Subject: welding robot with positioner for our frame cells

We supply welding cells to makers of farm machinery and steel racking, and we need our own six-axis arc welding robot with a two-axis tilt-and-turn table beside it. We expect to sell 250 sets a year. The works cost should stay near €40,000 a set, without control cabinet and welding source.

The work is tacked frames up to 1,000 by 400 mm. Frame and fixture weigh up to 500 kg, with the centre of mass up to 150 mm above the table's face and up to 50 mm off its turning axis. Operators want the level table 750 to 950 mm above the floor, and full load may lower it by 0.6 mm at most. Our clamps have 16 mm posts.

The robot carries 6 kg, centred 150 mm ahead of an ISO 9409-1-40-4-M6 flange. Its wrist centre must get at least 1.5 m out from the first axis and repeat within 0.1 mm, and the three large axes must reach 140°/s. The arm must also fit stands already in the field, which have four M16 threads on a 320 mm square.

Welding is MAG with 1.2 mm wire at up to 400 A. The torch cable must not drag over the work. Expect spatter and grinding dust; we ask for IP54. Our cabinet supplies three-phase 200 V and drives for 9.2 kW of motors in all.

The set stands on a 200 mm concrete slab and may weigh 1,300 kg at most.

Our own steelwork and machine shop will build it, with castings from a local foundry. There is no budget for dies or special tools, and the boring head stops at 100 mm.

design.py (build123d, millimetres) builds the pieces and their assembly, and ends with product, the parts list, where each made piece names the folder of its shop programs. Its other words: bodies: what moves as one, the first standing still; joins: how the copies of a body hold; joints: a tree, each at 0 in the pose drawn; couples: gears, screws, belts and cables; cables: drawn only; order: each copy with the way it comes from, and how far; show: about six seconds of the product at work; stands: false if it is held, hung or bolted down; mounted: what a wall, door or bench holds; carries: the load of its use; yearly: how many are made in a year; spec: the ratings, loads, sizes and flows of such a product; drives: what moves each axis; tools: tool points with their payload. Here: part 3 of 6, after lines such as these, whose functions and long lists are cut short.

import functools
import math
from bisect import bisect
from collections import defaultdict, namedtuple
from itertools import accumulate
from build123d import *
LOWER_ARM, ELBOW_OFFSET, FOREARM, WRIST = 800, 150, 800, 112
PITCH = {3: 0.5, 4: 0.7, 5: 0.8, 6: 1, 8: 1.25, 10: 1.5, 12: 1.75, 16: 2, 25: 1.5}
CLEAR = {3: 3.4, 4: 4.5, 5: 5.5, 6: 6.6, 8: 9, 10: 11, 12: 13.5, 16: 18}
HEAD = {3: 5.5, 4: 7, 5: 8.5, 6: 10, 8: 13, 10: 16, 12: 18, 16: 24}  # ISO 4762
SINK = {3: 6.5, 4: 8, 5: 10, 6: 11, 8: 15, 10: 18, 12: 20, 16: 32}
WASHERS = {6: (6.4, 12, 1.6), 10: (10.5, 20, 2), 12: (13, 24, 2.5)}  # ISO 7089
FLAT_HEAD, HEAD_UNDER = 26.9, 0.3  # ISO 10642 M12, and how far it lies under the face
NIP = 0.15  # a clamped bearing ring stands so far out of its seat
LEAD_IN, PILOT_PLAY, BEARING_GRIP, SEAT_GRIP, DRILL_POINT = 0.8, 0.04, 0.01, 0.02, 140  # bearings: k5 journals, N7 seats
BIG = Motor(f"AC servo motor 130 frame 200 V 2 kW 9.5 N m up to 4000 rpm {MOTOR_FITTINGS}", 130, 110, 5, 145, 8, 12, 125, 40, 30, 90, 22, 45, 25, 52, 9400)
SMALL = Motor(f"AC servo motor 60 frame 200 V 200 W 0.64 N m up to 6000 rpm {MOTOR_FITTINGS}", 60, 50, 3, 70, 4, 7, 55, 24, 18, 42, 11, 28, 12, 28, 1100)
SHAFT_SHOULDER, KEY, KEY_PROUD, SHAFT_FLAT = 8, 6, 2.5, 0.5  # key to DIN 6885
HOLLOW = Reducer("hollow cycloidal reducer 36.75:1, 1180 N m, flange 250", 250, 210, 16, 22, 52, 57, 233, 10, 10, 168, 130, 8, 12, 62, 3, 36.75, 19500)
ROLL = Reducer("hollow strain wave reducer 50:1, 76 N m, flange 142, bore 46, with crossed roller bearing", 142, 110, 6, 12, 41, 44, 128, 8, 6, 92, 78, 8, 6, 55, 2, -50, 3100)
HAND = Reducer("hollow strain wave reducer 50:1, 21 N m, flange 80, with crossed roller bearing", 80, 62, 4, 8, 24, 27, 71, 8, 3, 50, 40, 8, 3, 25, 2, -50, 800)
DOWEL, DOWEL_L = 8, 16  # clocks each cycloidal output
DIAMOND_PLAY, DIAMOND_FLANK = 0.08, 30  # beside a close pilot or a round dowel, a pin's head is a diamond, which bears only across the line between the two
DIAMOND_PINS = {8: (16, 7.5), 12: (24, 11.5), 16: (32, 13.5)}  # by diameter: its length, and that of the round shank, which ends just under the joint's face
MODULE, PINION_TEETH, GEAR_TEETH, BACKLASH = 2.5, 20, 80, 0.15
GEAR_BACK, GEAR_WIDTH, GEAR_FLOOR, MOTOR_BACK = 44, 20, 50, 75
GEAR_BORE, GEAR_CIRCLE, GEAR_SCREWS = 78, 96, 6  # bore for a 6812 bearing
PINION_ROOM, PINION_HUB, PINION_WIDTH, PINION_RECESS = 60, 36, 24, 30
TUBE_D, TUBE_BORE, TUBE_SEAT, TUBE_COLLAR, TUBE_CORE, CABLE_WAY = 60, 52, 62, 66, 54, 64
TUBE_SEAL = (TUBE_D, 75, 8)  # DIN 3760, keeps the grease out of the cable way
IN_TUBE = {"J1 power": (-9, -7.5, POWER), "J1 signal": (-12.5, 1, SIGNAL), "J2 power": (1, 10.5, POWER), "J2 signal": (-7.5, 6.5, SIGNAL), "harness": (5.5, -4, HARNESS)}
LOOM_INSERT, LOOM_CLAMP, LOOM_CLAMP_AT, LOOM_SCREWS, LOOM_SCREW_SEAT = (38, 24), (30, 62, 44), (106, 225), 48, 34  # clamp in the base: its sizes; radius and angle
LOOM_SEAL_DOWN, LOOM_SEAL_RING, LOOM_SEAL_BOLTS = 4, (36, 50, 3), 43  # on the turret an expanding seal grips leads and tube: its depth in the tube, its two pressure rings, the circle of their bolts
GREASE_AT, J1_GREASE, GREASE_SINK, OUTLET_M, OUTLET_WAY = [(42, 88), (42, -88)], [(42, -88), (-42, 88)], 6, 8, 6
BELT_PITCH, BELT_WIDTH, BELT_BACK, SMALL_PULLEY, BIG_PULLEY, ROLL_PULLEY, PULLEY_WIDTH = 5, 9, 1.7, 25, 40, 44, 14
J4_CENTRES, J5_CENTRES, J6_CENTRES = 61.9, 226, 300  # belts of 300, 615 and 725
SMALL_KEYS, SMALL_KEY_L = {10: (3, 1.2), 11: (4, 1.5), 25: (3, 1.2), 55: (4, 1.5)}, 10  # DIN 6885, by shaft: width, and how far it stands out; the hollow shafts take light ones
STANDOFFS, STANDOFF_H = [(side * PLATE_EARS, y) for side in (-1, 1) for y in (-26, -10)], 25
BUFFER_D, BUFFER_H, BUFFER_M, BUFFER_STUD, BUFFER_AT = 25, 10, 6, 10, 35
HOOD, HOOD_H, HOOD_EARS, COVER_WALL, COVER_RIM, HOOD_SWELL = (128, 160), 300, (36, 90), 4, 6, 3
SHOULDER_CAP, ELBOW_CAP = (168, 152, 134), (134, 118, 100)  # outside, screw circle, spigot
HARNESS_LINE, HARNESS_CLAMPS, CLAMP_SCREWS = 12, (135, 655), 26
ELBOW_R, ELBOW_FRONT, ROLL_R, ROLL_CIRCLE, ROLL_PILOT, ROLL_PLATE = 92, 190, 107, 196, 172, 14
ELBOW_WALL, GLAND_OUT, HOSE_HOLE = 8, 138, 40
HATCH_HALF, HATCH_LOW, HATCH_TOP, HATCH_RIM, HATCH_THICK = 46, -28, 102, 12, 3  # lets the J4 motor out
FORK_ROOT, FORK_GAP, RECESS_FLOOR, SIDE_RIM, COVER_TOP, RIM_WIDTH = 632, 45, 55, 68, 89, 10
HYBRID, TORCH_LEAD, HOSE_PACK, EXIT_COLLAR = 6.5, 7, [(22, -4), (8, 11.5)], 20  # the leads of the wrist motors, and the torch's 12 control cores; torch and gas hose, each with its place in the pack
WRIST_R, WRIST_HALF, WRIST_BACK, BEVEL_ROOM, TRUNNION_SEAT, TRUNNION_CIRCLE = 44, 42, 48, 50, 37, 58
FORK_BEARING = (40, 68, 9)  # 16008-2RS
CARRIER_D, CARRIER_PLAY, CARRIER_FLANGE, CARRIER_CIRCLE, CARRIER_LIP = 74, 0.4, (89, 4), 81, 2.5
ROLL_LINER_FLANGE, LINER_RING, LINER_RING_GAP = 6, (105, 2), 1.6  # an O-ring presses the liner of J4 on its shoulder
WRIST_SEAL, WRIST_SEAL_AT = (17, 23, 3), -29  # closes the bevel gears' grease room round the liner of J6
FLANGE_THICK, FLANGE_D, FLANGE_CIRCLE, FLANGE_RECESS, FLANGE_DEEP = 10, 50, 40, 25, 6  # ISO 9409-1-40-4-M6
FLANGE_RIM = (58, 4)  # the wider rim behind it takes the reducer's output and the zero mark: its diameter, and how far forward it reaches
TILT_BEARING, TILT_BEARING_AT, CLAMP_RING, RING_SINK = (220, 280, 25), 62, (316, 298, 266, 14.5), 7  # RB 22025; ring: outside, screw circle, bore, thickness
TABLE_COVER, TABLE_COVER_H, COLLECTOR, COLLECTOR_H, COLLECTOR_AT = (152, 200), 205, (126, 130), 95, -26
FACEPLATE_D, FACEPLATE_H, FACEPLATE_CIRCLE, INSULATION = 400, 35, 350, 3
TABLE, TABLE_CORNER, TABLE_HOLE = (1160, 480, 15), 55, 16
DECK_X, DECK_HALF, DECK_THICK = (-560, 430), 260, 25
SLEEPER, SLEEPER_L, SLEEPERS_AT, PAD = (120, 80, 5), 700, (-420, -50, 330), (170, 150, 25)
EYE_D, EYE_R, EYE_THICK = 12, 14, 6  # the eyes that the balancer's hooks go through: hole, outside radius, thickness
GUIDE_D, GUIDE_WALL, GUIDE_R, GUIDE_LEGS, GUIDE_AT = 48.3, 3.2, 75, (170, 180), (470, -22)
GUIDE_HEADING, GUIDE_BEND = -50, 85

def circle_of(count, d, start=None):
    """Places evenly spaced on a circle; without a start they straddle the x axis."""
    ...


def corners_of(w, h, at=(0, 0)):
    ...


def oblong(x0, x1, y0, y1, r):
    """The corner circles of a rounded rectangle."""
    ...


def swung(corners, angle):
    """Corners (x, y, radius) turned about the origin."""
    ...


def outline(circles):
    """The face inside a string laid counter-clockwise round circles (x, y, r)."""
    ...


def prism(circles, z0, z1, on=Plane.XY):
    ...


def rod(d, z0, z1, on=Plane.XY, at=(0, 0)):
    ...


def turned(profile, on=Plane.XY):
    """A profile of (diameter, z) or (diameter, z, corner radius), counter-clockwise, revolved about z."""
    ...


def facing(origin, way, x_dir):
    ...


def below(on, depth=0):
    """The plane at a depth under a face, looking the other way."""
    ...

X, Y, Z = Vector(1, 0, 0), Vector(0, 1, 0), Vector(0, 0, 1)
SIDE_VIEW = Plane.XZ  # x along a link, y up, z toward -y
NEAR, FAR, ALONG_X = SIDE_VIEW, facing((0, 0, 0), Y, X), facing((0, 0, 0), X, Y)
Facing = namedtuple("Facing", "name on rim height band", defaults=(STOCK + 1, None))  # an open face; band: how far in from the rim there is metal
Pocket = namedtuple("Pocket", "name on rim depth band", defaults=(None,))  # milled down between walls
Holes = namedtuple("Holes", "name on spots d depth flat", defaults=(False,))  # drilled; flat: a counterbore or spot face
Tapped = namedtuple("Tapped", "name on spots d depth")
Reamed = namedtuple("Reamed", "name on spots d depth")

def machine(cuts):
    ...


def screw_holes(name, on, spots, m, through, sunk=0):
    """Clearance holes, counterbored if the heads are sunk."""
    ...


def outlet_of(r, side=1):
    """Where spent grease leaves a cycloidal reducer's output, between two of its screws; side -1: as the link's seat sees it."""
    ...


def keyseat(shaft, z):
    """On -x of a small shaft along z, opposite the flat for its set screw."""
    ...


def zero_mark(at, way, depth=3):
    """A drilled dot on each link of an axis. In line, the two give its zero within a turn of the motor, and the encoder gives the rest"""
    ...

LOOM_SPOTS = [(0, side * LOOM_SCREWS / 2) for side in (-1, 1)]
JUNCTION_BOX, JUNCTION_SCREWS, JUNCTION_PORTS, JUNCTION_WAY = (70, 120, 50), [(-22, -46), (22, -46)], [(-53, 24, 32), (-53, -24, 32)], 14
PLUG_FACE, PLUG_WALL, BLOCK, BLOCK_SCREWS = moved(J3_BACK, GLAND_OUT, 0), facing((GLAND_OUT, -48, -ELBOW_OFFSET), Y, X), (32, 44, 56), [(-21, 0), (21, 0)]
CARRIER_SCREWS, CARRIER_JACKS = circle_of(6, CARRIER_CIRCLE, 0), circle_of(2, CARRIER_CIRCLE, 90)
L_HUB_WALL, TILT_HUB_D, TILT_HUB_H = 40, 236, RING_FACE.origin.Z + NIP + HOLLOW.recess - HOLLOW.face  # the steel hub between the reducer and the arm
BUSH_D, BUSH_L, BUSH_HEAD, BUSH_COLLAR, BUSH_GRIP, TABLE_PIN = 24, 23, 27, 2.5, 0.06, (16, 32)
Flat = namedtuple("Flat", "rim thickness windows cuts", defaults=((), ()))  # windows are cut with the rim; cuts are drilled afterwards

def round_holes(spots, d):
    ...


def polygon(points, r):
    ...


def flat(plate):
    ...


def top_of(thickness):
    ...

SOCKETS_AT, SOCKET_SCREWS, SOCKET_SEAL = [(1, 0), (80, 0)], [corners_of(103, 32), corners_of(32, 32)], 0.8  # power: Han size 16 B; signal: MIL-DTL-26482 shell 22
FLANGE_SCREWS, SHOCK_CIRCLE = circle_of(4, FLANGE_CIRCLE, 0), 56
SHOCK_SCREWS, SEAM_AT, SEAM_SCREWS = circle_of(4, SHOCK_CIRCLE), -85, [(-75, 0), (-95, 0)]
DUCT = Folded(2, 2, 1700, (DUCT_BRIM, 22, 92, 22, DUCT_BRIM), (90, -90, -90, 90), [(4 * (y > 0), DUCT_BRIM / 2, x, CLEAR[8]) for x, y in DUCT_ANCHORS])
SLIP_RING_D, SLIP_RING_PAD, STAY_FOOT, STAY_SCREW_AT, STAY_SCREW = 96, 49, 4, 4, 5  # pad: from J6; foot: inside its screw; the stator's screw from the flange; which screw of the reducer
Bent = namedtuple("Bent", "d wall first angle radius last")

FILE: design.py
GUIDE = Bent(GUIDE_D, GUIDE_WALL, GUIDE_LEGS[0], GUIDE_BEND, GUIDE_R, GUIDE_LEGS[1])
GUSSET_R, GUSSET_LEG = GUIDE_R - GUIDE_D / 2, 45  # the web inside the bend, about the bend's centre
GUIDE_GUSSET = Flat([(-GUSSET_LEG, -GUSSET_R, 0), (0, 0, GUSSET_R), *swung([(GUSSET_LEG, -GUSSET_R, 0), (GUSSET_LEG, 6 - GUSSET_R, 0)], GUIDE_BEND), (-GUSSET_LEG, 6 - GUSSET_R, 0)], 4,
                    round_holes([(10.5, -26)], 14))  # lets a screw of the saddle and its driver through


def bent_end(tube, back=0):
    """The far end of a bent tube, with z along it."""
    a = math.radians(tube.angle)
    way = Vector(math.cos(a), math.sin(a))
    return facing(Vector(tube.first + tube.radius * math.sin(a), tube.radius * (1 - math.cos(a))) + way * (tube.last - back), way, Z)


def bent(tube):
    with BuildPart() as part:
        with BuildLine() as path:
            first = Line((0, 0), (tube.first, 0))
            arc = JernArc(first @ 1, first % 1, tube.radius, tube.angle)
            Line(arc @ 1, bent_end(tube).origin)
        with BuildSketch(Plane.YZ):
            Circle(tube.d / 2)
            Circle(tube.d / 2 - tube.wall, mode=Mode.SUBTRACT)
        sweep(path=path.line)
    return part.part


def make_guide_gusset():
    return flat(GUIDE_GUSSET)


def make_hose_guide():
    return bent(GUIDE)


# ================================================================ turned pieces: steps of (diameter, from z, to z), outside and inside
Round = namedtuple("Round", "outside inside cuts edge", defaults=((), (), 0.5))

def stepped(steps, edge, inside=False):
    """The line along steps, with a chamfer on each corner that stands out."""
    way, points = -1 if inside else 1, []
    for k, (d, z0, z1, *cone) in enumerate(steps):
        d1 = cone[0] if cone else d
        proud = [not 0 <= j < len(steps) or way * (dia - steps[j][-1 if j < k and len(steps[j]) > 3 else 0]) > 2 * edge + 0.3 for j, dia in ((k - 1, d), (k + 1, d1))]
        points += [(d - 2 * way * edge, z0), (d, z0 + edge)] if proud[0] and d else [(d, z0)]
        points += [(d1, z1 - edge), (d1 - 2 * way * edge, z1)] if proud[1] and d1 else [(d1, z1)]
    return [p for p, q in zip(points, [None] + points) if p != q]


def round_profile(piece):
    z0, z1 = piece.outside[0][1], piece.outside[-1][2]
    return stepped(piece.outside, piece.edge) + stepped(piece.inside or [(0, z0, z1)], piece.edge, True)[::-1]


def lathed(piece):
    with BuildPart() as part:
        with BuildSketch(Plane.XZ):
            Polygon(*[(d / 2, z) for d, z in round_profile(piece)], align=None)
        revolve(axis=Axis.Z)
        machine(piece.cuts)
    return part.part


def cap_of(outside, circle, spigot):
    return Round([(spigot - CAP_PLAY, -5, 0), (outside, 0, 5), (spigot - 6, 5, 9, spigot - 14), (spigot / 2, 9, 12)], (), screw_holes("Cap", top_of(5), circle_of(6, circle), 5, 5))


TUBE_PRESS, CAP_PLAY, SLIDE = 0.09, 0.3, 0.02
SHOULDER_LID, ELBOW_LID = cap_of(*SHOULDER_CAP), cap_of(*ELBOW_CAP)
TUBE_END = HOLLOW.face + TUBE_SEAL[2] - 1
CABLE_TUBE = Round([(TUBE_SEAT + TUBE_PRESS, -MOTOR_BACK, -GEAR_FLOOR), (TUBE_COLLAR, -GEAR_FLOOR, -GEAR_BACK), (TUBE_D - SLIDE, -GEAR_BACK, TUBE_END)], [(TUBE_BORE, -MOTOR_BACK, TUBE_END)])
HUB_SHOULDER, HUB_TOP = TILT_BEARING_AT - HOLLOW.face, top_of(TILT_HUB_H - NIP)  # the L arm bears on the inner ring first
ARM_PLAY = 0.2  # the spigot only leads the L arm on: hub and ring make the axis, and the screws hold the arm by friction
TILT_HUB = Round([(TILT_HUB_D, -HOLLOW.recess, HUB_SHOULDER), (TILT_BEARING[0] - SLIDE, HUB_SHOULDER, HUB_SHOULDER + TILT_BEARING[2] - 0.5), (HOLLOW.out - ARM_PLAY, HUB_SHOULDER + TILT_BEARING[2] - 0.5, TILT_HUB_H - NIP)],
                 [(HOLLOW.out, -HOLLOW.recess, 0), (TUBE_SEAL[1], 0, TUBE_SEAL[2]), (CABLE_WAY, TUBE_SEAL[2], TILT_HUB_H - NIP)], [
    *screw_holes("P1 output", HUB_TOP, circle_of(HOLLOW.out_count, HOLLOW.out_circle), 12, TILT_HUB_H),
    Holes("Grease way", HUB_TOP, [outlet_of(HOLLOW)], OUTLET_M - PITCH[OUTLET_M], TILT_HUB_H + 1), Tapped("Grease outlet", HUB_TOP, [outlet_of(HOLLOW)], OUTLET_M, 14),
    *(Reamed(f"{name} dowel hole", on, [(HOLLOW.out_circle / 2, 0)], DOWEL, DOWEL_L / 2 + deeper) for name, on, deeper in (("Reducer", below(Plane.XY), 1), ("Arm", HUB_TOP, 0)))])
GEAR_SINK, PINION_SEAT = 7, BIG.shaft_l - SHAFT_SHOULDER + 1
PINION_L = MOTOR_BACK - SHAFT_SHOULDER - GEAR_BACK + (GEAR_WIDTH + PINION_WIDTH) // 2
GEAR_BLANK = Round([(MODULE * (GEAR_TEETH + 2), 0, GEAR_WIDTH)], [(GEAR_BORE - SEAT_GRIP, 0, GEAR_WIDTH)], screw_holes("Gear", below(Plane.XY), circle_of(GEAR_SCREWS, GEAR_CIRCLE), 6, GEAR_WIDTH, GEAR_SINK))
PINION_BLANK = Round([(PINION_HUB, 0, PINION_L - PINION_WIDTH), (MODULE * (PINION_TEETH + 2), PINION_L - PINION_WIDTH, PINION_L)], [(BIG.shaft, 0, PINION_SEAT), (PINION_RECESS, PINION_SEAT, PINION_L)])
KEYWAY_TO = BIG.shaft / 2 + KEY_PROUD + 0.3
ROLL_REAR, ROLL_SINK = below(Plane.XY, 4), 6.5
ROLL_DISC = Round([(ROLL_PILOT - PILOT_PLAY, -4, 0), (2 * ROLL_R, 0, ROLL_PLATE)], [(ROLL.bore + 5, -4, ROLL_PLATE - ROLL.recess), (ROLL.out, ROLL_PLATE - ROLL.recess, ROLL_PLATE)], [
    *screw_holes("J4 output", ROLL_REAR, circle_of(ROLL.out_count, ROLL.out_circle), 6, ROLL_PLATE + 4, ROLL_SINK),
    Tapped("Standoff threads", ROLL_REAR, [(x, -y - J4_CENTRES) for x, y in STANDOFFS], 4, 9), zero_mark((0, ROLL_R, ROLL_PLATE / 2), Y),
    Holes("Rim holes", ROLL_REAR, circle_of(6, ROLL_CIRCLE, 0), CLEAR[6], ROLL_PLATE + 5)])
SHAFT_BEARING, TRUNNION_L = (10, 26, 8), 25  # 6000, sealed on both sides
JOURNAL_AT, RETAINER_SCREWS = FORK_GAP + CARRIER_LIP + 0.5 - TRUNNION_SEAT, circle_of(3, (FORK_BEARING[0] + SHAFT_BEARING[1]) / 2)
TRUNNION = Round([(BEVEL_ROOM - PILOT_PLAY, -3, 0), (FORK_BEARING[1] - 2, 0, 4), (FORK_BEARING[0] + 6, 4, JOURNAL_AT), (FORK_BEARING[0] + BEARING_GRIP, JOURNAL_AT, TRUNNION_L)],
                 [(SHAFT_BEARING[1] - 4, -3, 0), (SHAFT_BEARING[1] - BEARING_GRIP, 0, TRUNNION_L)], [
    *screw_holes("Flange", top_of(4), circle_of(4, TRUNNION_CIRCLE), 3, 4), Tapped("Retainer threads", top_of(TRUNNION_L), RETAINER_SCREWS, 3, 7)])
RETAINER_SKIRT, RETAINER_H = JOURNAL_AT + FORK_BEARING[2] - TRUNNION_L, 2.5
CARRIER_IN = FORK_GAP - RECESS_FLOOR
CARRIER = Round([(CARRIER_D - CARRIER_PLAY, CARRIER_IN, 0), (CARRIER_FLANGE[0], 0, CARRIER_FLANGE[1])],
                [(FORK_BEARING[1] - 5, CARRIER_IN, CARRIER_IN + CARRIER_LIP), (FORK_BEARING[1] + BEARING_GRIP, CARRIER_IN + CARRIER_LIP, CARRIER_FLANGE[1])], [
    *screw_holes("Flange", top_of(CARRIER_FLANGE[1]), CARRIER_SCREWS, 3, CARRIER_FLANGE[1]), Tapped("Jacking threads", top_of(CARRIER_FLANGE[1]), CARRIER_JACKS, 4, CARRIER_FLANGE[1] + 2)])
RETAINER = Round([(FORK_BEARING[0] + 6, RETAINER_SKIRT, RETAINER_H)], [(FORK_BEARING[0] + 0.2, RETAINER_SKIRT, 0), (SHAFT_BEARING[1] - 4, 0, RETAINER_H)],
                 screw_holes("Retainer", top_of(RETAINER_H), RETAINER_SCREWS, 3, RETAINER_H), 0.3)  # locates the fork bearing and the bevel shaft
PULLEY_AT = RECESS_FLOOR + SMALL.shaft_l - PULLEY_WIDTH - 0.5
SHAFT_END, BEVEL_SCREW_AT = PULLEY_AT + PULLEY_WIDTH - TRUNNION_SEAT, 30
SHAFT_HUBS = (-9, SHAFT_END - PULLEY_WIDTH / 2)
SHAFT_CUTS = [*(keyseat(SHAFT_BEARING[0], z) for z in SHAFT_HUBS),
              *(Facing("Flat for the set screw", facing((SHAFT_BEARING[0] / 2 - SHAFT_FLAT, 0, z), X, Z), oblong(-4, 4, -12, 12, 0), 2) for z in (BEVEL_SCREW_AT - TRUNNION_SEAT, SHAFT_HUBS[1]))]
JOURNAL, HUB_SEAT = SHAFT_BEARING[0] + BEARING_GRIP, SHAFT_BEARING[0] - SLIDE
BEVEL_SHAFT = Round([(HUB_SEAT, -20, -2), (HUB_SEAT, -2, -1, JOURNAL), (JOURNAL, -1, SHAFT_BEARING[2]), (13, SHAFT_BEARING[2], TRUNNION_L - SHAFT_BEARING[2]),
                     (JOURNAL, TRUNNION_L - SHAFT_BEARING[2], TRUNNION_L + 1), (JOURNAL, TRUNNION_L + 1, TRUNNION_L + 2, HUB_SEAT), (HUB_SEAT, TRUNNION_L + 2, SHAFT_END)], (), SHAFT_CUTS, 0.3)
TORCH_BORE, FLANGE_SINK, FLANGE_PIN = 19, 4, circle_of(1, FLANGE_CIRCLE, 45)
MOUNT_H, MOUNT_D, MOUNT_SPIGOT, MOUNT_SINK, MOUNT_FLOOR, MOUNT_PIN, INSERT = 20, 70, 3, 13.5, 13.5, circle_of(1, SHOCK_CIRCLE, 203), (6.5, 8)
TOOL_FLANGE = Round([(FLANGE_RIM[0], -HAND.recess, FLANGE_RIM[1]), (FLANGE_D, FLANGE_RIM[1], FLANGE_THICK)], [(HAND.out, -HAND.recess, 0), (TORCH_BORE, 0, FLANGE_THICK - FLANGE_DEEP), (FLANGE_RECESS, FLANGE_THICK - FLANGE_DEEP, FLANGE_THICK)], [
    *screw_holes("J6 output", top_of(FLANGE_THICK), circle_of(HAND.out_count, HAND.out_circle), 3, FLANGE_THICK, FLANGE_SINK),
    Tapped("Tool threads", top_of(FLANGE_THICK), FLANGE_SCREWS, 6, FLANGE_THICK + 2.5), Reamed("Pin hole", top_of(FLANGE_THICK), FLANGE_PIN, 6, 6),
    zero_mark((0, FLANGE_RIM[0] / 2, (FLANGE_RIM[1] - HAND.recess) / 2), Y, 2)])
# The insulating flange: 3 or more of laminate or air part the robot's screws and dowel from the torch's
TORCH_MOUNT = Round([(FLANGE_RECESS - PILOT_PLAY, -MOUNT_SPIGOT, 0), (MOUNT_D, 0, MOUNT_H)], [(TORCH_BORE, -MOUNT_SPIGOT, MOUNT_FLOOR), (FLANGE_RECESS, MOUNT_FLOOR, MOUNT_H)], [
    Holes("Washer seats", top_of(MOUNT_H), FLANGE_SCREWS, WASHERS[6][1] + 0.5, MOUNT_SINK, True), *screw_holes("Flange", top_of(MOUNT_H), FLANGE_SCREWS, 6, MOUNT_H),
    Holes("Insert holes", top_of(MOUNT_H), SHOCK_SCREWS, INSERT[0] - 0.5, INSERT[1] + 2),
    Reamed("Robot's pin hole", below(Plane.XY), [(x, -y) for x, y in FLANGE_PIN], 6, 7), Reamed("Torch's pin hole", top_of(MOUNT_H), MOUNT_PIN, 6, 8)])
BUSH = Round([(BUSH_D + BUSH_GRIP, -BUSH_L, 0), (BUSH_HEAD, 0, BUSH_COLLAR)], [(TABLE_PIN[0] + BUSH_GRIP, -BUSH_L, BUSH_COLLAR)], (), 0.4)
# The welding return: a copper-graphite brush bears on a copper disc at the end of the table's shaft, with 18 A/cm2 at 400 A
TABLE_UNDER, CONTACT_AT, SHAFT_D = HOLLOW.face + FACEPLATE_H + INSULATION, -90, 36
BRUSH_D, BRUSH_H, BRUSH_WEAR, BRUSH_PILOT, DISC_H, DISC_SINK = 54, 14, 5, (12, 2), 10, 6.5
SLIP_DISC = Round([(BRUSH_D, 0, DISC_H + 2)], (), [Pocket("Recess for the shaft", top_of(DISC_H + 2), [(0, 0, SHAFT_D / 2 + 0.05)], 2), *screw_holes("Disc", below(Plane.XY), [(0, 0)], 6, DISC_H, DISC_SINK)])
SHAFT_L = TABLE_UNDER - CONTACT_AT - DISC_H
CURRENT_SHAFT = Round([(SHAFT_D, 0, SHAFT_L)], (), [Tapped("Table thread", top_of(SHAFT_L), [(0, 0)], 12, 24), Tapped("Disc thread", below(Plane.XY), [(0, 0)], 6, 15)], 1)
# A short land guides the contact's stem, so that it rocks a degree and seats the brush. A set screw just clear of the flat keeps it from turning, and stops it when the brush is worn
PUCK_H, STEM, LEAD_HOLE, HOLDER_H, HOLDER_LAND, KEY_SCREW_AT, STEM_FLAT, STEM_FLAT_AT = 19, (12, 37), 12.5, 23, 5, 15, 5, 62
PUCK_TOP = BRUSH_H + PUCK_H
LEAD_SEAT = facing((-BRUSH_D / 2, 0, BRUSH_H + PUCK_H / 2), -X, Y)  # the lead's 70 mm2 are 11.3 across
CONTACT = Round([(BRUSH_PILOT[0] - 0.1, BRUSH_H - BRUSH_PILOT[1], BRUSH_H), (BRUSH_D, BRUSH_H, PUCK_TOP), (STEM[0] - 0.1, PUCK_TOP, PUCK_TOP + STEM[1])], (), [
    Holes("Hole for the brazed lead", LEAD_SEAT, [(0, 0)], LEAD_HOLE, 18), Tapped("Brush thread", below(Plane.XY, BRUSH_PILOT[1] - BRUSH_H), [(0, 0)], 4, 11),
    Facing("Flat for the set screw", facing((STEM_FLAT, 0, STEM_FLAT_AT), X, Z), oblong(-5.5, 5.5, -12, 12, 0), 2)])
HOLDER = Round([(42, 0, HOLDER_H)], [(STEM[0], 0, HOLDER_H)], [
    Holes("Relief behind the land", below(Plane.XY), [(0, 0)], STEM[0] + 2, HOLDER_H - HOLDER_LAND, True),
    Tapped("Hood threads", below(Plane.XY), circle_of(2, 30, 90), 4, 11.5), Tapped("Set screw thread", facing((21, 0, KEY_SCREW_AT), X, Y), [(0, 0)], 4, 16)])
SPRING = dict(wire=2, outer=20, active_coils=3, free_length=30, fitted_length=MOTOR_BACK + COLLECTOR_H - COVER_WALL - HOLDER_H + CONTACT_AT - PUCK_TOP)  # presses with 93 N, or 42 kPa


def tooth_gaps(teeth):
    """The face between the teeth of a spur gear, out to beyond its tips; a tooth lies on +x."""
    pitch = MODULE * teeth / 2
    base, root, tip = pitch * math.cos(math.radians(20)), pitch - 1.25 * MODULE, pitch + MODULE + 0.5
    involute = lambda r: math.tan(math.acos(base / r)) - math.acos(base / r)
    half = lambda r: (math.pi * MODULE / 2 + BACKLASH) / 2 / pitch - involute(pitch) + involute(max(r, base))
    at = lambda r, a: (r * math.cos(a), r * math.sin(a))
    gaps = []
    for k in range(teeth):
        middle = (k + 0.5) * math.tau / teeth
        low, flank = max(base, root + 0.35 * MODULE), []
        for side in (-1, 1):
            foot, knee, top = at(root, middle + side * (half(low) - 0.22 * MODULE / root)), at(low, middle + side * half(low)), at(tip, middle + side * half(tip))
            flank.append((foot, top, [Edge.make_line(foot, knee), Edge.make_three_point_arc(knee, at((low + tip) / 2, middle + side * half((low + tip) / 2)), top)]))
        gaps.append(Face(Wire([*flank[0][2], *flank[1][2], Edge.make_line(flank[0][0], flank[1][0]), Edge.make_line(flank[0][1], flank[1][1])])))
    return Sketch(gaps)


def make_centre_gear():
    with BuildPart() as part:
        add(lathed(GEAR_BLANK))
        extrude(tooth_gaps(GEAR_TEETH), GEAR_WIDTH, dir=Z, mode=Mode.SUBTRACT)
    return part.part


def make_pinion():
    with BuildPart() as part:
        add(lathed(PINION_BLANK))
        extrude(tooth_gaps(PINION_TEETH), PINION_L, dir=Z, mode=Mode.SUBTRACT)
        add(prism(oblong(0, KEYWAY_TO, -KEY / 2, KEY / 2, 0), 0, PINION_L), mode=Mode.SUBTRACT)
    return part.part


def make_shoulder_cap():
    return lathed(SHOULDER_LID)


def make_elbow_cap():
    return lathed(ELBOW_LID)


def make_cable_tube():
    return lathed(CABLE_TUBE)


def make_roll_plate():
    return lathed(ROLL_DISC)


def make_trunnion():
    return lathed(TRUNNION)


def make_bevel_shaft():
    return lathed(BEVEL_SHAFT)


def make_tool_flange():
    return lathed(TOOL_FLANGE)


def make_torch_mount():
    return lathed(TORCH_MOUNT)


def make_tilt_hub():
    return lathed(TILT_HUB)


def make_bearing_retainer():
    return lathed(RETAINER)


def make_bearing_carrier():
    return lathed(CARRIER)


def make_insulating_bush():
    return lathed(BUSH)


def make_slip_disc():
    return lathed(SLIP_DISC)


def make_current_shaft():
    return lathed(CURRENT_SHAFT)


def make_current_contact():
    return lathed(CONTACT)


def make_contact_holder():
    return lathed(HOLDER)


def make_contact_spring():  # drawn as the room that its coils take
    return ring(SPRING["outer"] - 2 * SPRING["wire"], SPRING["outer"], SPRING["fitted_length"])


# ================================================================ liners, each held by its flange, keep the cables off the wave generators with 1 of air all round
ROLL_BORE, ROLL_REACH, ROLL_WAY, ROLL_LINER_AT = 46, ROLL.face + 34, 41, -ROLL.spigot - LINER_RING_GAP - ROLL_LINER_FLANGE  # in the J4 reducer's frame
ROLL_LINER = Round([(ROLL.body - 0.1, ROLL_LINER_AT, ROLL_LINER_AT + ROLL_LINER_FLANGE), (ROLL_BORE - 2, ROLL_LINER_AT + ROLL_LINER_FLANGE, ROLL_REACH + 3)],
                   [(ROLL_WAY + 5, ROLL_LINER_AT, ROLL_LINER_AT + 5, ROLL_WAY), (ROLL_WAY, ROLL_LINER_AT + 5, ROLL_REACH + 3)])
HAND_WAY, HAND_LINER_FLANGE, HAND_LINER_L = 14.5, FLANGE_DEEP - MOUNT_SPIGOT, WRIST - FLANGE_DEEP - WRIST_SEAL_AT + 2  # z = 0 is the floor of the tool flange's recess
HAND_LINER = Round([(WRIST_SEAL[0] - SLIDE, -HAND_LINER_L, -4), (TORCH_BORE - PILOT_PLAY, -4, 0), (FLANGE_RECESS - 0.4, 0, HAND_LINER_FLANGE)], [(HAND_WAY, -HAND_LINER_L, HAND_LINER_FLANGE)], (), 0.4)


def make_roll_liner():
    return lathed(ROLL_LINER)


def make_hand_liner():
    return lathed(HAND_LINER)


# ================================================================ bought parts
def solid_of(adds, cuts=()):
    with BuildPart() as part:
        for shape in adds:
            add(shape)
        if cuts:
            add(list(cuts), mode=Mode.SUBTRACT)
    return part.part


def ring(bore, outside, width, z=0):
    return solid_of([turned([(bore, z), (outside, z), (outside, z + width), (bore, z + width)])])


def hexagon(flats, z0, z1, sides=6):
    return prism(polygon(circle_of(sides, flats / math.cos(math.pi / sides)), 0), z0, z1)


def block(w, h, z0, z1, r=2, at=(0, 0)):
    return prism(oblong(at[0] - w / 2, at[0] + w / 2, at[1] - h / 2, at[1] + h / 2, r), z0, z1)


def key_on(shaft, z):
    seat = keyseat(shaft, z)
    return prism(seat.rim, -seat.depth, SMALL_KEYS[shaft][1], seat.on)


def keyway(bore, z0, z1):
    width, proud = SMALL_KEYS[bore]
    return prism(oblong(-bore / 2 - proud - 0.2, 0, -(width + SLIDE) / 2, (width + SLIDE) / 2, 0), z0, z1)


def thread(d, z0, z1, male=False, at=(0, 0), on=Plane.XY):
    start, end = ([round(v, 3) for v in on.from_local_coords((*at, z))] for z in (z0, z1))
    return {"male": male, "d": d, "pitch": PITCH[d], "from": start, "to": end}


SOCKET_KEY = {3: 2.5, 4: 3, 5: 4, 6: 5, 8: 6, 10: 8, 12: 10, 16: 14}


@functools.cache
def make_screw(m, length):  # ISO 4762
    tip = min(0.12 * m, 0.6)
    return solid_of([turned([(0, -length), (m - 2 * tip, -length), (m, tip - length), (m, 0), (HEAD[m], 0), (HEAD[m], 0.9 * m), (0.9 * HEAD[m], m), (0, m)])], [hexagon(SOCKET_KEY[m], 0.45 * m, m)])


@functools.cache
def make_set_screw(m, length):  # ISO 4026
    return solid_of([turned([(0, -length), (0.76 * m, -length), (m, 0.12 * m - length), (m, 0), (0, 0)])], [hexagon(m / 2, -0.58 * m, 0)])


@functools.cache
def make_dowel(d, length):  # ISO 2338
    return solid_of([turned([(0, 0), (0.8 * d, 0), (d, 0.1 * d), (d, length - 0.1 * d), (0.8 * d, length), (0, length)])])


def make_diamond_pin(d):
    """Its shank is p6, for a press fit in H7; its head is ground to two lands on y, each a sixth of its diameter wide."""
    (length, shank), head, slope = DIAMOND_PINS[d], d - DIAMOND_PLAY, math.tan(math.radians(DIAMOND_FLANK))
    long = head / 2 + d / 12 / slope
    with BuildPart() as part:
        add(turned([(0, shank), (head, shank), (head, length - 0.1 * d), (0.8 * d, length), (0, length)]))
        add(prism([(long * slope, 0, 0), (0, long, 0), (-long * slope, 0, 0), (0, -long, 0)], 0, length + 1), mode=Mode.INTERSECT)
        add(turned([(0, 0), (0.8 * d, 0), (d + SEAT_GRIP, 0.1 * d), (d + SEAT_GRIP, shank), (0, shank)]))
    return part.part


def make_countersunk_screw(m, length):  # ISO 10642
    return solid_of([turned([(0, -length), (0.8 * m, -length), (m, 0.1 * m - length), (m, (m - FLAT_HEAD) / 2), (FLAT_HEAD, 0), (0, 0)])], [hexagon(8, -0.44 * m, 0)])


def make_anchor():  # only its part above the floor
    return solid_of([rod(16, -PAD[2], 24), rod(30, 0, 3), hexagon(24, 3, 17)])


def make_duct_anchor():  # only its part above the floor
    return solid_of([rod(8, -DUCT.thickness, 12), rod(16, 0, 1.6), hexagon(13, 1.6, 8)])


def make_earth_terminal():  # a stud with two nuts and washers for a ring lug
    return solid_of([rod(6, -9, 18), hexagon(10, 0, 5), rod(12, 5, 10), hexagon(10, 10, 15)])


def make_end_washer():
    return ring(8.4, 28, 3)


def make_washer(m):
    return ring(*WASHERS[m])


def make_tube_seal():
    shaft, seat, width = TUBE_SEAL
    return solid_of([turned([(seat + 0.3, 0), (seat + 0.3, width), (shaft + 2, width), (shaft - 0.6, 2.5), (shaft + 1, 1), (shaft + 5, 1), (shaft + 5, width - 2), (seat - 4, width - 2), (seat - 4, 0)])])


def make_o_ring(bore, cord):
    return solid_of([Solid.make_torus((bore + cord) / 2, cord / 2)])


def make_wrist_seal():
    shaft, seat, width = WRIST_SEAL
    return solid_of([turned([(seat + 0.2, 0), (seat + 0.2, width), (shaft + 1, width), (shaft - 0.4, 0.8), (shaft + 0.6, 0.2), (shaft + 2, 0.2), (shaft + 2, width - 1), (seat - 2, width - 1), (seat - 2, 0)])])


def make_key():  # DIN 6885 A
    return solid_of([key_on(SHAFT_BEARING[0], 0)])


def make_grease_nipple():  # DIN 71412 A M6
    return solid_of([turned([(0, -6), (6, -6), (6, 0), (4.5, 4), (4.5, 7), (6.5, 9), (4, 12), (0, 12)]), hexagon(7, 0, 4)], [rod(2, -6, 12)])


def make_buffer():
    return solid_of([turned([(0, -BUFFER_STUD), (BUFFER_M, -BUFFER_STUD), (BUFFER_M, 0), (BUFFER_D, 0), (BUFFER_D, BUFFER_H, 2), (0, BUFFER_H)])])


def make_standoff(m, flats, length, stud):
    return solid_of([hexagon(flats, 0, length), rod(m, -stud, 0)], [rod(m, length - 9, length)])


def make_gland():
    return solid_of([turned([(0, -10), (25, -10), (25, 5), (25, 8), (29, 8), (29, 24, 4), (0, 24)]), hexagon(29, 0, 5)], [rod(19, -10, 24)])


COUPLING_H, ANGLE_PORT = 16, (19, 26)  # the angled gland's port: its height, and how far it stands out


CONTROL_SOCKET, BELL_H = (30, 9), 26  # a keyed 12-pin socket on each coupling's side: how far out, how high


def coupling_body(stem, socket):
    return [turned([(0, -stem), (25, -stem), (25, 0), (36, 0), (36, COUPLING_H, 1), (0, COUPLING_H)]), hexagon(36, 2, 10), rod(12, 12, CONTROL_SOCKET[0], facing((0, 0, CONTROL_SOCKET[1]), socket, Z))]


def gas_way():
    """From the gas hose to a coupling's bore."""
    return [rod(4, 4, COUPLING_H, at=(-HOSE_PACK[1][1], 0)), rod(3, 0, HOSE_PACK[1][1], facing((0, 0, 6), -X, Y))]


def make_deck_coupling():  # under the deck it takes the hose of the welding source's wire feeder
    return solid_of([*coupling_body(DECK_THICK, X), rod(22, -DECK_THICK - 35, -DECK_THICK)], [rod(WIRE_WAY, -DECK_THICK - 35, COUPLING_H), *gas_way()])


def make_hose_coupling():  # its bell mouth keeps the hoses from kinking where they go in
    bell = turned([(32, COUPLING_H - 1), (36, COUPLING_H - 1), (37, COUPLING_H + 10, 30), (50, COUPLING_H + BELL_H, 1), (45, COUPLING_H + BELL_H, 1), (33, COUPLING_H + 10, 30)])
    return solid_of([*coupling_body(10, Y), bell], [rod(WIRE_LINER[1], 0, COUPLING_H), rod(WIRE_WAY, 0, LINER_SHOULDER), rod(CURRENT_TUBE[0], -10, 2), *gas_way()])


def make_angled_gland():  # the harness's cores turn inside it, unbroken; drawn solid
    port = facing((0, 0, ANGLE_PORT[0]), Y, X)
    return solid_of([turned([(0, -10), (25, -10), (25, 0), (30, 0), (30, ANGLE_PORT[0] + 14, 8), (0, ANGLE_PORT[0] + 14)]), hexagon(31, 0.5, 5), rod(26, 0, ANGLE_PORT[1], port)], [rod(19, -10, -2)])


def make_grommet():
    groove = HOSE_HOLE + 0.6
    return solid_of([turned([(35, -9), (HOSE_HOLE - 1, -9), (HOSE_HOLE + 3, -HATCH_THICK), (groove, -HATCH_THICK), (groove, 0), (50, 0), (50, 6, 2), (39, 6), (35, 0)])])


def make_exit_grommet():
    """Its thin lip closes round the two hoses and lets them slide."""
    spigot, bore = HOSE_HOLE + 0.6, HOSE_HOLE - 5
    return solid_of([turned([(0, 0), (bore, 0), (bore, -11), (spigot - 2, -11), (spigot, -9), (spigot, 0), (50, 0), (50, 5, 2), (bore, 5, 2), (bore, 1.5), (0, 1.5)])],
                    [prism([(-beside, 0, d / 2 + 0.5) for d, beside in HOSE_PACK], -1, 3)])


def make_guide_bush():
    spigot = GUIDE_D - 2 * GUIDE_WALL + 0.6
    return solid_of([turned([(spigot - 6, -14), (spigot - 2, -14), (spigot, -12), (spigot, 0), (GUIDE_D, 0), (GUIDE_D, 5, 2), (spigot - 6, 5, 3)])])


CLAMP_H, CLAMP_SEAT = 33, 25
RETURN_LEAD = 15


def make_cable_clamp(bore):  # DIN 3015-1, group 2
    return solid_of([block(30, 42, 0, CLAMP_H)], [rod(bore, -16, 16, facing((0, 0, CLAMP_H / 2), X, Y)),
                                                 *(rod(d, z, CLAMP_H, at=(0, side * CLAMP_SCREWS / 2)) for side in (-1, 1) for d, z in ((CLEAR[6], 0), (SINK[6], CLAMP_SEAT)))])


def make_loom_rubber(bore, squeeze):  # split; it is squeezed on the five leads
    long = LOOM_INSERT[1]
    bolts = [rod(4, -long, long, at=p) for p in circle_of(3, LOOM_SEAL_BOLTS)] * (bore == TUBE_BORE)
    return solid_of([rod(bore + 2 * squeeze, -long / 2, long / 2)], [*bolts, *(rod(d, -long, long, at=(x, y)) for x, y, d in IN_TUBE.values())])


def make_loom_clamp():
    long, wide, high = LOOM_CLAMP
    return solid_of([block(long, wide, 0, high)], [rod(LOOM_INSERT[0], -long, long, facing((0, 0, high / 2), X, Y)),
                                                  *(rod(d, z, high, at=p) for p in LOOM_SPOTS for d, z in ((CLEAR[6], 0), (SINK[6], LOOM_SCREW_SEAT)))])


def make_loom_seal_rings():
    half, thick = LOOM_INSERT[1] / 2, LOOM_SEAL_RING[2]
    return solid_of([ring(*LOOM_SEAL_RING, half), *(rod(d, z, half + thick + 4, at=p) for p in circle_of(3, LOOM_SEAL_BOLTS) for d, z in ((4, -half), (HEAD[4] - 0.2, half + thick))), ring(*LOOM_SEAL_RING, -half - thick)])


def make_brush():  # its screw lies deeper than it may wear
    return solid_of([rod(BRUSH_D, 0, BRUSH_H)], [rod(SINK[4], 0, BRUSH_WEAR + 4), rod(CLEAR[4], 0, BRUSH_H), rod(BRUSH_PILOT[0], BRUSH_H - BRUSH_PILOT[1] - 0.3, BRUSH_H)])


def make_blanking_plug():
    return solid_of([turned([(0, -10), (TABLE_HOLE - 2, -10), (TABLE_HOLE + 0.6, -7), (TABLE_HOLE + 0.6, 0), (0, 0)])])


# The spring balancer hangs by a swivel hook, and its cord ends in a like one. Each hook's origin is the middle of its bow
BALANCER_D, BALANCER_THICK, BALANCER_NOSE, BALANCER_MIDDLE, BALANCER_OUTLET = 96, 44, 14, 70, 130  # middle and cord outlet: under the bow
CORD_D, CORD_STROKE, CORD_STOP, CORD_END = 2, 1000, (16, 14), 42  # stop: across, long; end: the top of the ferrule over the lower hook's bow
HOOK_R, HOOK_WIRE, HOOK_MOUTH, HOOK_LATCH, HOOK_SHANK = 13, 5, 70, (0.6, 4), 8  # mouth in degrees; latch: thick, wide
HOOK_SEAT = EYE_D / 2 + math.sqrt((HOOK_R - HOOK_WIRE / 2) ** 2 - (EYE_THICK / 2) ** 2)  # from an eye's middle to that of the bow which hangs in it
ARCH_R, ARCH_ANGLE, ARCH_WALL, ARCH_EYE = 80, 60, 3, 30  # the hose clamp keeps the pack's arch at this radius, over so many degrees; its wall, and its eye over the pack
ARCH_GRIP = 0.6  # what the clamp squeezes the pack by


def round_hook(profile, start, angle):
    """A section swept round a hook's bow, whose mouth looks toward -x."""
    return Solid.revolve(Pos(-HOOK_R, 0) * profile, angle, Axis.Y).rotate(Axis.Y, start)


def hook(shank):
    return [round_hook(outline([(0, 0, HOOK_WIRE / 2)]), HOOK_MOUTH / 2, 360 - HOOK_MOUTH), rod(HOOK_SHANK, -shank, 1 - HOOK_R)]


def make_balancer():  # drum and spring inside are not drawn
    with BuildPart() as part:
        extrude(SIDE_VIEW * outline([(0, -BALANCER_MIDDLE, BALANCER_D / 2), (0, BALANCER_NOSE - BALANCER_OUTLET, BALANCER_NOSE)]), BALANCER_THICK / 2, both=True)
        fillet(part.faces().filter_by(Axis.Y).edges(), BALANCER_NOSE - 2)
        add(hook(BALANCER_MIDDLE))
        add(rod(2 * CORD_D, -BALANCER_OUTLET, BALANCER_NOSE - BALANCER_OUTLET), mode=Mode.SUBTRACT)
    return part.part


def make_balancer_stop():  # clamped on the cord, it sets the height at which the pack rests
    across, long = CORD_STOP
    return solid_of([turned([(CORD_D, -long), (across, -long, 4), (across, 0, 4), (CORD_D, 0)])])


def make_balancer_hook():
    return solid_of(hook(CORD_END))


def make_balancer_latch():  # a spring leaf across each hook's mouth
    return solid_of([round_hook(outline(polygon(corners_of(*HOOK_LATCH), 0)), -HOOK_MOUTH / 2, HOOK_MOUTH)])


def make_hose_clamp():  # its two halves are screwed shut on the pack; drawn as one
    pack, bend = sum(d for d, _ in HOSE_PACK), Axis((0, 0, -ARCH_R), Y)
    sleeve, bore = (Solid.revolve(Plane.YZ * outline([(0, 0, r)]), ARCH_ANGLE, bend).rotate(bend, -ARCH_ANGLE / 2) for r in (pack / 2 + ARCH_WALL, (pack - ARCH_GRIP) / 2))
    ear = prism([(-pack, 0, 0), (pack, 0, 0), (0, ARCH_EYE, EYE_R)], -EYE_THICK / 2, EYE_THICK / 2, SIDE_VIEW)
    return solid_of([sleeve, ear], [bore, rod(EYE_D, -EYE_THICK, EYE_THICK, SIDE_VIEW, (0, ARCH_EYE))])


def make_hose_tie():
    pack = sum(d for d, _ in HOSE_PACK)
    return solid_of([ring(pack, pack + 4, 9, -4.5), block(9, 12, -6, 6, 1, (pack / 2 + 5, 0))])


STITCH_LEG, STITCH_L, STITCH_PITCH, STITCHES = 8, 50, 88, 8


def make_stitch_weld():  # the beads along the pedestal's foot; the other welds are not drawn
    return solid_of([prism(polygon([(0, 0), (STITCH_LEG, 0), (0, STITCH_LEG)], 0), -STITCH_L / 2, STITCH_L / 2, ALONG_X)])


def make_round_socket():
    return solid_of([block(42, 42, 0, 3, 4), turned([(0, -18), (32, -18), (32, 14), (30, 14), (30, 24), (0, 24)])],
                    [rod(25, 6, 24), block(3, 6, 8, 24, 0, (0, 12)), *(rod(CLEAR[3], 0, 3, at=p) for p in SOCKET_SCREWS[1])])


def make_round_socket_gasket():
    return solid_of([block(42, 42, 0, 1, 4)], [rod(33, 0, 1), *(rod(CLEAR[3], 0, 1, at=p) for p in SOCKET_SCREWS[1])])


def make_power_socket():
    """A bulkhead housing with four modules, and the pins for the plug's levers."""
    pins = [rod(6, -26, 26, facing((x, 0, 16), Y, X)) for x in (-30, 30)]
    return solid_of([block(113, 43, 0, 3, 4), block(93, 43, 3, 29, 4), block(84, 34, -18, 0), *pins],
                    [*(block(14, 30, 8, 29, 1, (x, 0)) for x in (-24, -8, 8, 24)), *(rod(CLEAR[4], 0, 3, at=p) for p in SOCKET_SCREWS[0])])

def make_power_socket_gasket():
    return solid_of([block(113, 43, 0, 1, 4)], [block(86, 35, 0, 1), *(rod(CLEAR[4], 0, 1, at=p) for p in SOCKET_SCREWS[0])])


def make_junction_box():
    w, h, deep = JUNCTION_BOX
    ports = [rod(d, x + w / 2, z, facing((x, y, high), -X, Y)) for x, y, high in JUNCTION_PORTS for d, z in ((15, 0), (20, -12))]
    return solid_of([block(w, h - 42, 0, deep - 8, 6), *ports, block(w + 2, h - 40, deep - 8, deep, 7), block(w, h, 0, 3, 6)], [rod(CLEAR[5], 0, 3, at=p) for p in JUNCTION_SCREWS])


def make_plug_block():
    return solid_of([block(*BLOCK[:2], 0, BLOCK[2]), block(52, 14, 0, 4)], [rod(CLEAR[4], 0, 4, at=p) for p in BLOCK_SCREWS])


SHOCK_L, TORCH_BODY_L, BODY_SPIGOT, BODY_SCREW_SEAT, BODY_TAP = 49, 80, (30, 16), 20, 11
BODY_SCREWS = [facing((0, side * BODY_SCREW_SEAT, -BODY_SPIGOT[1] / 2), Y * side, X) for side in (-1, 1)]
CURRENT_TUBE, WIRE_WAY, WIRE_LINER, LINER_SHOULDER = (12, 13.5), 6, (1.8, 4.5), 9  # 85 mm2 of copper, and its sleeve
# The rigid tube ends in a rotary joint in the torch mount. From there a braid of 70 mm2 passes the shock sensor, whose head tilts 10 degrees about the braid's middle
ROTARY_AT, ROTARY_L, JOINT_DEPTH, BRAID, BRAID_PIN, SHOCK_PIVOT = 1, 25, 22, (13.4, 15), (3, 24), 28  # braid and its jacket; its pin in the body: from, long
TUBE_L = WRIST_BACK + WRIST + ROTARY_AT  # from the coupling to the rotary joint
BRAID_AT, BRAID_END = ROTARY_AT + ROTARY_L, MOUNT_H + SHOCK_L + BRAID_PIN[0]
# A pull drive in the body sets the wire's speed 0.2 m before the tip; the source's feeder only pushes with a light, steady force
FEED_ROLL_D, FEED_ROLL_W, FEED_AT, FEED_SHAFT, WIRE_D, PULL_MOTOR, PULL_NOSE, PULL_SEAT = 16, 6, 46, 6, 1.2, (30, 58), (14, 10), 25
FEED_AXES = [facing((side * (FEED_ROLL_D + WIRE_D / 2) / 2, 0, FEED_AT), Y, X) for side in (1, -1)]  # drive roll, pressure roll
PULL_LOCK_AT, PULL_LOCK_TIP = PULL_SEAT - PULL_NOSE[1] / 2, PULL_NOSE[0] / 2 - 1  # a set screw enters a dimple in the motor's nose
PULL_LOCK = facing((0, 0, PULL_LOCK_AT), X, Y)
INLET_AT = FEED_AT - FEED_ROLL_D / 2 - 2  # the liner ends at the rolls' inlet guide
WIRE_LINER_L = TUBE_L - ROTARY_AT + MOUNT_H + SHOCK_L + INLET_AT - 0.5
SLIP_RING_SPAN, SLIP_COLLAR, SLIP_SCREW_AT = (-4, 12.5), 88, 16.5
SLIP_SOCKET, SLIP_OUTLETS = (SLIP_RING_D / 2 + 5, 0, SLIP_RING_SPAN[0] - 4), circle_of(18, 80, 65)[:3]
STAY_TURN = (STAY_SCREW + 0.5) * 360 / HAND.count
SLIP_PAD = facing(X.rotate(Axis.Z, STAY_TURN + 90) * SLIP_RING_PAD + Z * STAY_SCREW_AT, X.rotate(Axis.Z, STAY_TURN + 90), Z)
NECK, NECK_LAYERS = Bent(16, 0.8, 60, 30, 70, 40), (7, 13, 14.4, 16)  # bore, conductor, insulation, jacket
NECK_GRIP, NECK_COLLAR, NECK_RING, NECK_RING_AT, TIP_THREAD, TIP_DEPTH, NOZZLE_L, NOZZLE_GRIP = 18, (22, 4), (13, 1.5), 4, 10, 12.5, 60, 15


def make_shock_sensor():
    socket = SHOCK_L - BODY_SPIGOT[1] - 0.5
    return solid_of([turned([(0, -MOUNT_SPIGOT), (FLANGE_RECESS - PILOT_PLAY, -MOUNT_SPIGOT), (FLANGE_RECESS - PILOT_PLAY, 0), (MOUNT_D, 0), (MOUNT_D, 6), (44, 6), (44, SHOCK_L, 3), (0, SHOCK_L)])],
                    [rod(TORCH_BORE, -MOUNT_SPIGOT, SHOCK_L), ring(42, 45, 1.5, SHOCK_PIVOT), rod(BODY_SPIGOT[0], socket, SHOCK_L), block(6, KEY + SLIDE, socket, SHOCK_L, 0, (BODY_SPIGOT[0] / 2 - 1, 0)), rod(6, 0, 5, at=MOUNT_PIN[0]),
                     *(rod(CLEAR[4], 0, 6, at=p) for p in SHOCK_SCREWS), *(Pos(0, 0, SHOCK_L) * rod(d, z, 3, on) for on in BODY_SCREWS for d, z in ((SINK[4], 0), (CLEAR[4], -8)))])


def make_torch_body():
    """Keyed into the shock sensor; the braid plugs into its back, and a keyway and a union nut take the neck."""
    (spigot, back), nose, socket = BODY_SPIGOT, TORCH_BODY_L - 10, TORCH_BODY_L - NECK_GRIP
    return solid_of([turned([(0, -back), (spigot - SLIDE, -back), (spigot - SLIDE, 0), (34, 0), (34, 28), (48, 34), (48, nose - 8, 4), (32, nose), (25, nose), (25, TORCH_BODY_L), (0, TORCH_BODY_L)]),
                     block(5, KEY, -back, 0, 0, (spigot / 2 - 1, 0)), rod(PULL_MOTOR[0] - 8, 0, PULL_SEAT, FEED_AXES[0])],
                    [rod(NECK.d + SLIDE, socket, TORCH_BODY_L), block(5, 4 + SLIDE, TORCH_BODY_L - 9, TORCH_BODY_L, 0, (NECK.d / 2, 0)), rod(WIRE_WAY, socket - 4, socket), rod(3, 0, socket), rod(WIRE_WAY, 0, INLET_AT),
                     *(rod(d, z0, z1, on) for on in FEED_AXES for d, z0, z1 in ((FEED_ROLL_D + 2, -FEED_ROLL_W / 2 - 2, FEED_ROLL_W / 2 + 2), (FEED_SHAFT + 0.06, -10, 10))), rod(FEED_SHAFT + 0.06, 0, PULL_SEAT, FEED_AXES[0]),
                     rod(PULL_NOSE[0], PULL_SEAT - PULL_NOSE[1] - 0.2, PULL_SEAT, FEED_AXES[0]), FEED_AXES[0].location * rod(4, 0, PULL_MOTOR[0] / 2, PULL_LOCK),
                     rod(CURRENT_TUBE[0] + 0.06, 0, sum(BRAID_PIN) + 1), rod(BRAID[1] + 1.5, -back, BRAID_PIN[0]), *(rod(4, -BODY_TAP, 0, on) for on in BODY_SCREWS)])


def make_pull_motor():
    d, long = PULL_MOTOR
    return solid_of([turned([(0, PULL_SEAT), (d, PULL_SEAT, 1), (d, PULL_SEAT + long, 3), (0, PULL_SEAT + long)]), rod(PULL_NOSE[0] - SLIDE, PULL_SEAT - PULL_NOSE[1], PULL_SEAT)],
                    [rod(FEED_SHAFT + 0.06, 0, PULL_SEAT + 15), rod(CLEAR[4], PULL_LOCK_TIP, PULL_NOSE[0], PULL_LOCK)])


def make_feed_roll(shaft):
    return solid_of([rod(FEED_ROLL_D, -FEED_ROLL_W / 2, FEED_ROLL_W / 2), rod(FEED_SHAFT, -9.9, shaft)], [Solid.make_torus((FEED_ROLL_D + WIRE_D / 2) / 2, WIRE_D / 2)])


def make_rotary_joint():  # the shock sensor's spigot traps its collar; its contact cage is not drawn
    return solid_of([rod(TORCH_BORE + 0.06, ROTARY_AT, MOUNT_FLOOR), rod(FLANGE_RECESS - 0.4, MOUNT_FLOOR, MOUNT_H - MOUNT_SPIGOT - 0.1), rod(TORCH_BORE - 0.5, MOUNT_FLOOR, BRAID_AT)],
                    [rod(CURRENT_TUBE[0] + 0.06, ROTARY_AT, ROTARY_AT + JOINT_DEPTH + 0.5), rod(WIRE_WAY, ROTARY_AT, BRAID_AT)])


def make_flexible_lead():
    return solid_of([ring(WIRE_WAY, BRAID[0], BRAID_END - BRAID_AT, BRAID_AT), ring(WIRE_WAY, CURRENT_TUBE[0], BRAID_PIN[1], BRAID_END)])


def make_lead_jacket():
    return ring(*BRAID, BRAID_END - BRAID_AT, BRAID_AT)


def make_slip_ring_rotor():
    return solid_of([rod(MOUNT_D + 8, SLIP_RING_SPAN[0] - 2, MOUNT_H), rod(SLIP_COLLAR - 4, SLIP_RING_SPAN[0] - 2, SLIP_RING_SPAN[0] - 0.1), rod(SLIP_COLLAR, SLIP_RING_SPAN[1] + 0.1, MOUNT_H)],
                    [rod(MOUNT_D + 0.1, SLIP_RING_SPAN[0] - 2, MOUNT_H), rod(4, 0, SLIP_COLLAR, facing((0, 0, SLIP_SCREW_AT), X, Y))])


def make_slip_ring_stator():
    return solid_of([rod(SLIP_RING_D, *SLIP_RING_SPAN), prism(oblong(-6, 6, -6, 6, 1), -4, 0, SLIP_PAD), rod(12, SLIP_SOCKET[2], 8, at=SLIP_SOCKET[:2])],
                    [rod(MOUNT_D + 8.1, *SLIP_RING_SPAN), rod(3, -8, 0, SLIP_PAD)])


def make_current_tube():
    return ring(WIRE_WAY, CURRENT_TUBE[0], TUBE_L + JOINT_DEPTH + 2, -TUBE_L - JOINT_DEPTH)


def make_current_tube_sleeve():
    return ring(*CURRENT_TUBE, TUBE_L - 10.5, 0.5 - TUBE_L)


def make_wire_liner():  # its nipple bears on a shoulder in the coupling
    return solid_of([ring(*WIRE_LINER, WIRE_LINER_L + COUPLING_H, -WIRE_LINER_L), ring(WIRE_LINER[0], WIRE_WAY - 0.2, 1.5, LINER_SHOULDER - 1.5)])


def neck_layer(bore, outside, start, beyond=0):
    return Pos(start, 0) * bent(NECK._replace(d=outside, wall=(outside - bore) / 2, first=NECK.first - start, last=NECK.last + beyond))


def make_torch_neck():
    """The conductor. The nut presses its collar on the body, where the current crosses; its key clocks the tip."""
    groove, collar = NECK_RING[0] + 0.6, NECK_GRIP + NECK_COLLAR[1]
    plug = turned([(NECK_LAYERS[0], 0.5), (NECK.d, 0.5), (NECK.d, NECK_RING_AT - 1), (groove, NECK_RING_AT - 1), (groove, NECK_RING_AT + 1), (NECK.d, NECK_RING_AT + 1), (NECK.d, NECK_GRIP),
                   (NECK_COLLAR[0], NECK_GRIP), (NECK_COLLAR[0], collar), (NECK_LAYERS[0], collar)], ALONG_X)
    return solid_of([plug, neck_layer(*NECK_LAYERS[:2], collar), prism(oblong(-NECK.d / 2 - 2, -6, -2, 2, 0), NECK_GRIP - 8, NECK_GRIP, ALONG_X)], [rod(TIP_THREAD, -TIP_DEPTH, 0, bent_end(NECK))])


def make_neck_insulation():
    return neck_layer(*NECK_LAYERS[1:3], NECK_GRIP + NECK_COLLAR[1])


def make_neck_jacket():
    return neck_layer(*NECK_LAYERS[2:], NECK_GRIP + NECK_COLLAR[1] + 3, -3)


def make_neck_liner():  # leads the wire right up to the tip; the gas passes the flats of its nipple
    return solid_of([neck_layer(*WIRE_LINER, 6, 8), ALONG_X * (hexagon(NECK_LAYERS[0] * math.cos(math.pi / 4), 0.5, 6, 4) - rod(WIRE_LINER[0], 0, 7))])


def make_neck_nut():
    return solid_of([turned([(25, -8), (32, -8), (32, NECK_COLLAR[1] + 4, 3), (NECK.d + 0.5, NECK_COLLAR[1] + 4), (NECK.d + 0.5, NECK_COLLAR[1]), (25, NECK_COLLAR[1])])])


def make_contact_tip():  # on its holder, whose cross holes let the gas into the nozzle
    return solid_of([turned([(6.5, -10), (TIP_THREAD, -10), (TIP_THREAD, 0), (11, 0), (11, 8), (8, 12), (8, 32), (4, 43), (1.4, 43), (1.4, 10), (6.5, 7)])],
                    [rod(2.5, 0, 6, facing((0, 0, 4), (*p, 0), Z)) for p in circle_of(4, 2)])


def make_nozzle_insulator():
    return ring(NECK.d - 0.06, 20, NOZZLE_GRIP)


def make_gas_nozzle():
    return solid_of([turned([(20, 0), (22, 0), (22, NOZZLE_L - 22), (17, NOZZLE_L), (14, NOZZLE_L), (18, NOZZLE_L - 22), (18, NOZZLE_GRIP), (20, NOZZLE_GRIP)])])


def make_seam_sensor():
    return solid_of([block(38, 32, 0, 46, 4), block(14, 26, 46, 74, 3, (10, 0)), block(50, 28, 74, 90, 3, (2, 0))], [rod(4, 0, 10, at=(x - SEAM_AT, y)) for x, y in SEAM_SCREWS])


WORK_L, WORK_RAIL, WORK_TUBE, WORK_FLAT, WORK_POST = 750, 195, 40, (64, 5), (335, 105)
CLAMP_HOLES, CLAMP_REACH, GRIP_AT, GRIP_L = [(-180, 145), (-270, 145)], 55, 110, 85


def make_workpiece():
    """A tacked frame of square tube on two flats."""
    def tube(long, on, side=WORK_TUBE - 10):
        return on * solid_of([block(side, side, 0, long, 4)], [block(side - 6, side - 6, 0, long, 1)])
    middle, between, top = WORK_FLAT[1] + WORK_TUBE / 2, WORK_RAIL - WORK_TUBE / 2, WORK_FLAT[1] + WORK_TUBE
    return solid_of([shape for side in (-1, 1) for shape in (
        block(WORK_L, WORK_FLAT[0], 0, WORK_FLAT[1], 0, (0, side * WORK_RAIL)), tube(WORK_L, facing((-WORK_L / 2, side * WORK_RAIL, middle), X, Y), WORK_TUBE),
        tube(2 * between, facing((side * WORK_POST[0], -between, middle), Y, X)), tube(WORK_POST[1] - top, Plane((WORK_POST[0], side * WORK_RAIL, top))))])


def make_table_clamp():  # its post jams in a 16 hole when the spindle is tightened
    rail, spindle = WORK_FLAT[1] + WORK_TUBE, (CLAMP_REACH, 0)
    return solid_of([rod(TABLE_HOLE - 0.1, -TABLE[2] + 1, 0), rod(24, 0, 6), rod(TABLE_HOLE, 6, 100), prism([(0, 0, 14), (*spindle, 11)], 70, 88),
                     rod(26, rail, rail + 6, at=spindle), rod(12, rail + 6, GRIP_AT + 50, at=spindle)])


def make_clamp_grip():
    return solid_of([turned([(0, 0), (28, 0), (28, 8), (21, 16, 10), (30, GRIP_L - 22, 40), (26, GRIP_L, 8), (0, GRIP_L)])], [rod(12, 0, 50)])


def make_bearing_ring(size, inner):
    """One ring of a bearing; the balls or rollers go with the inner one."""
    bore, outside, width = size
    between, ball = (bore + outside) / 2 - 2.6, (outside - bore) / 8
    race = lambda play: [(between + play, 0), (between + play, width / 2 - ball - play), (between + 2 * ball + play, width / 2), (between + play, width / 2 + ball + play), (between + play, width)]
    return solid_of([turned([(bore, 0), *race(0), (bore, width)] if inner else [(outside, 0), (outside, width), *race(0.1)[::-1]])])


def make_shaft_bearing(inner):
    bore, outside, width = SHAFT_BEARING
    return ring(bore, 15.1, width) if inner else ring(15.7, outside, width)


GEAR_BEARING = (TUBE_D, GEAR_BORE, 10)  # 6812


# ---------------------------------------------------------------- servo motors
def motor_sizes(m):
    """Width of a bearing, the two ends of the winding, and the diameter of the magnets."""
    width = round(m.bearing * 0.28)
    return width, -4 - width - 3, 4 + width + 3 - m.stator, round(m.frame * 0.48)
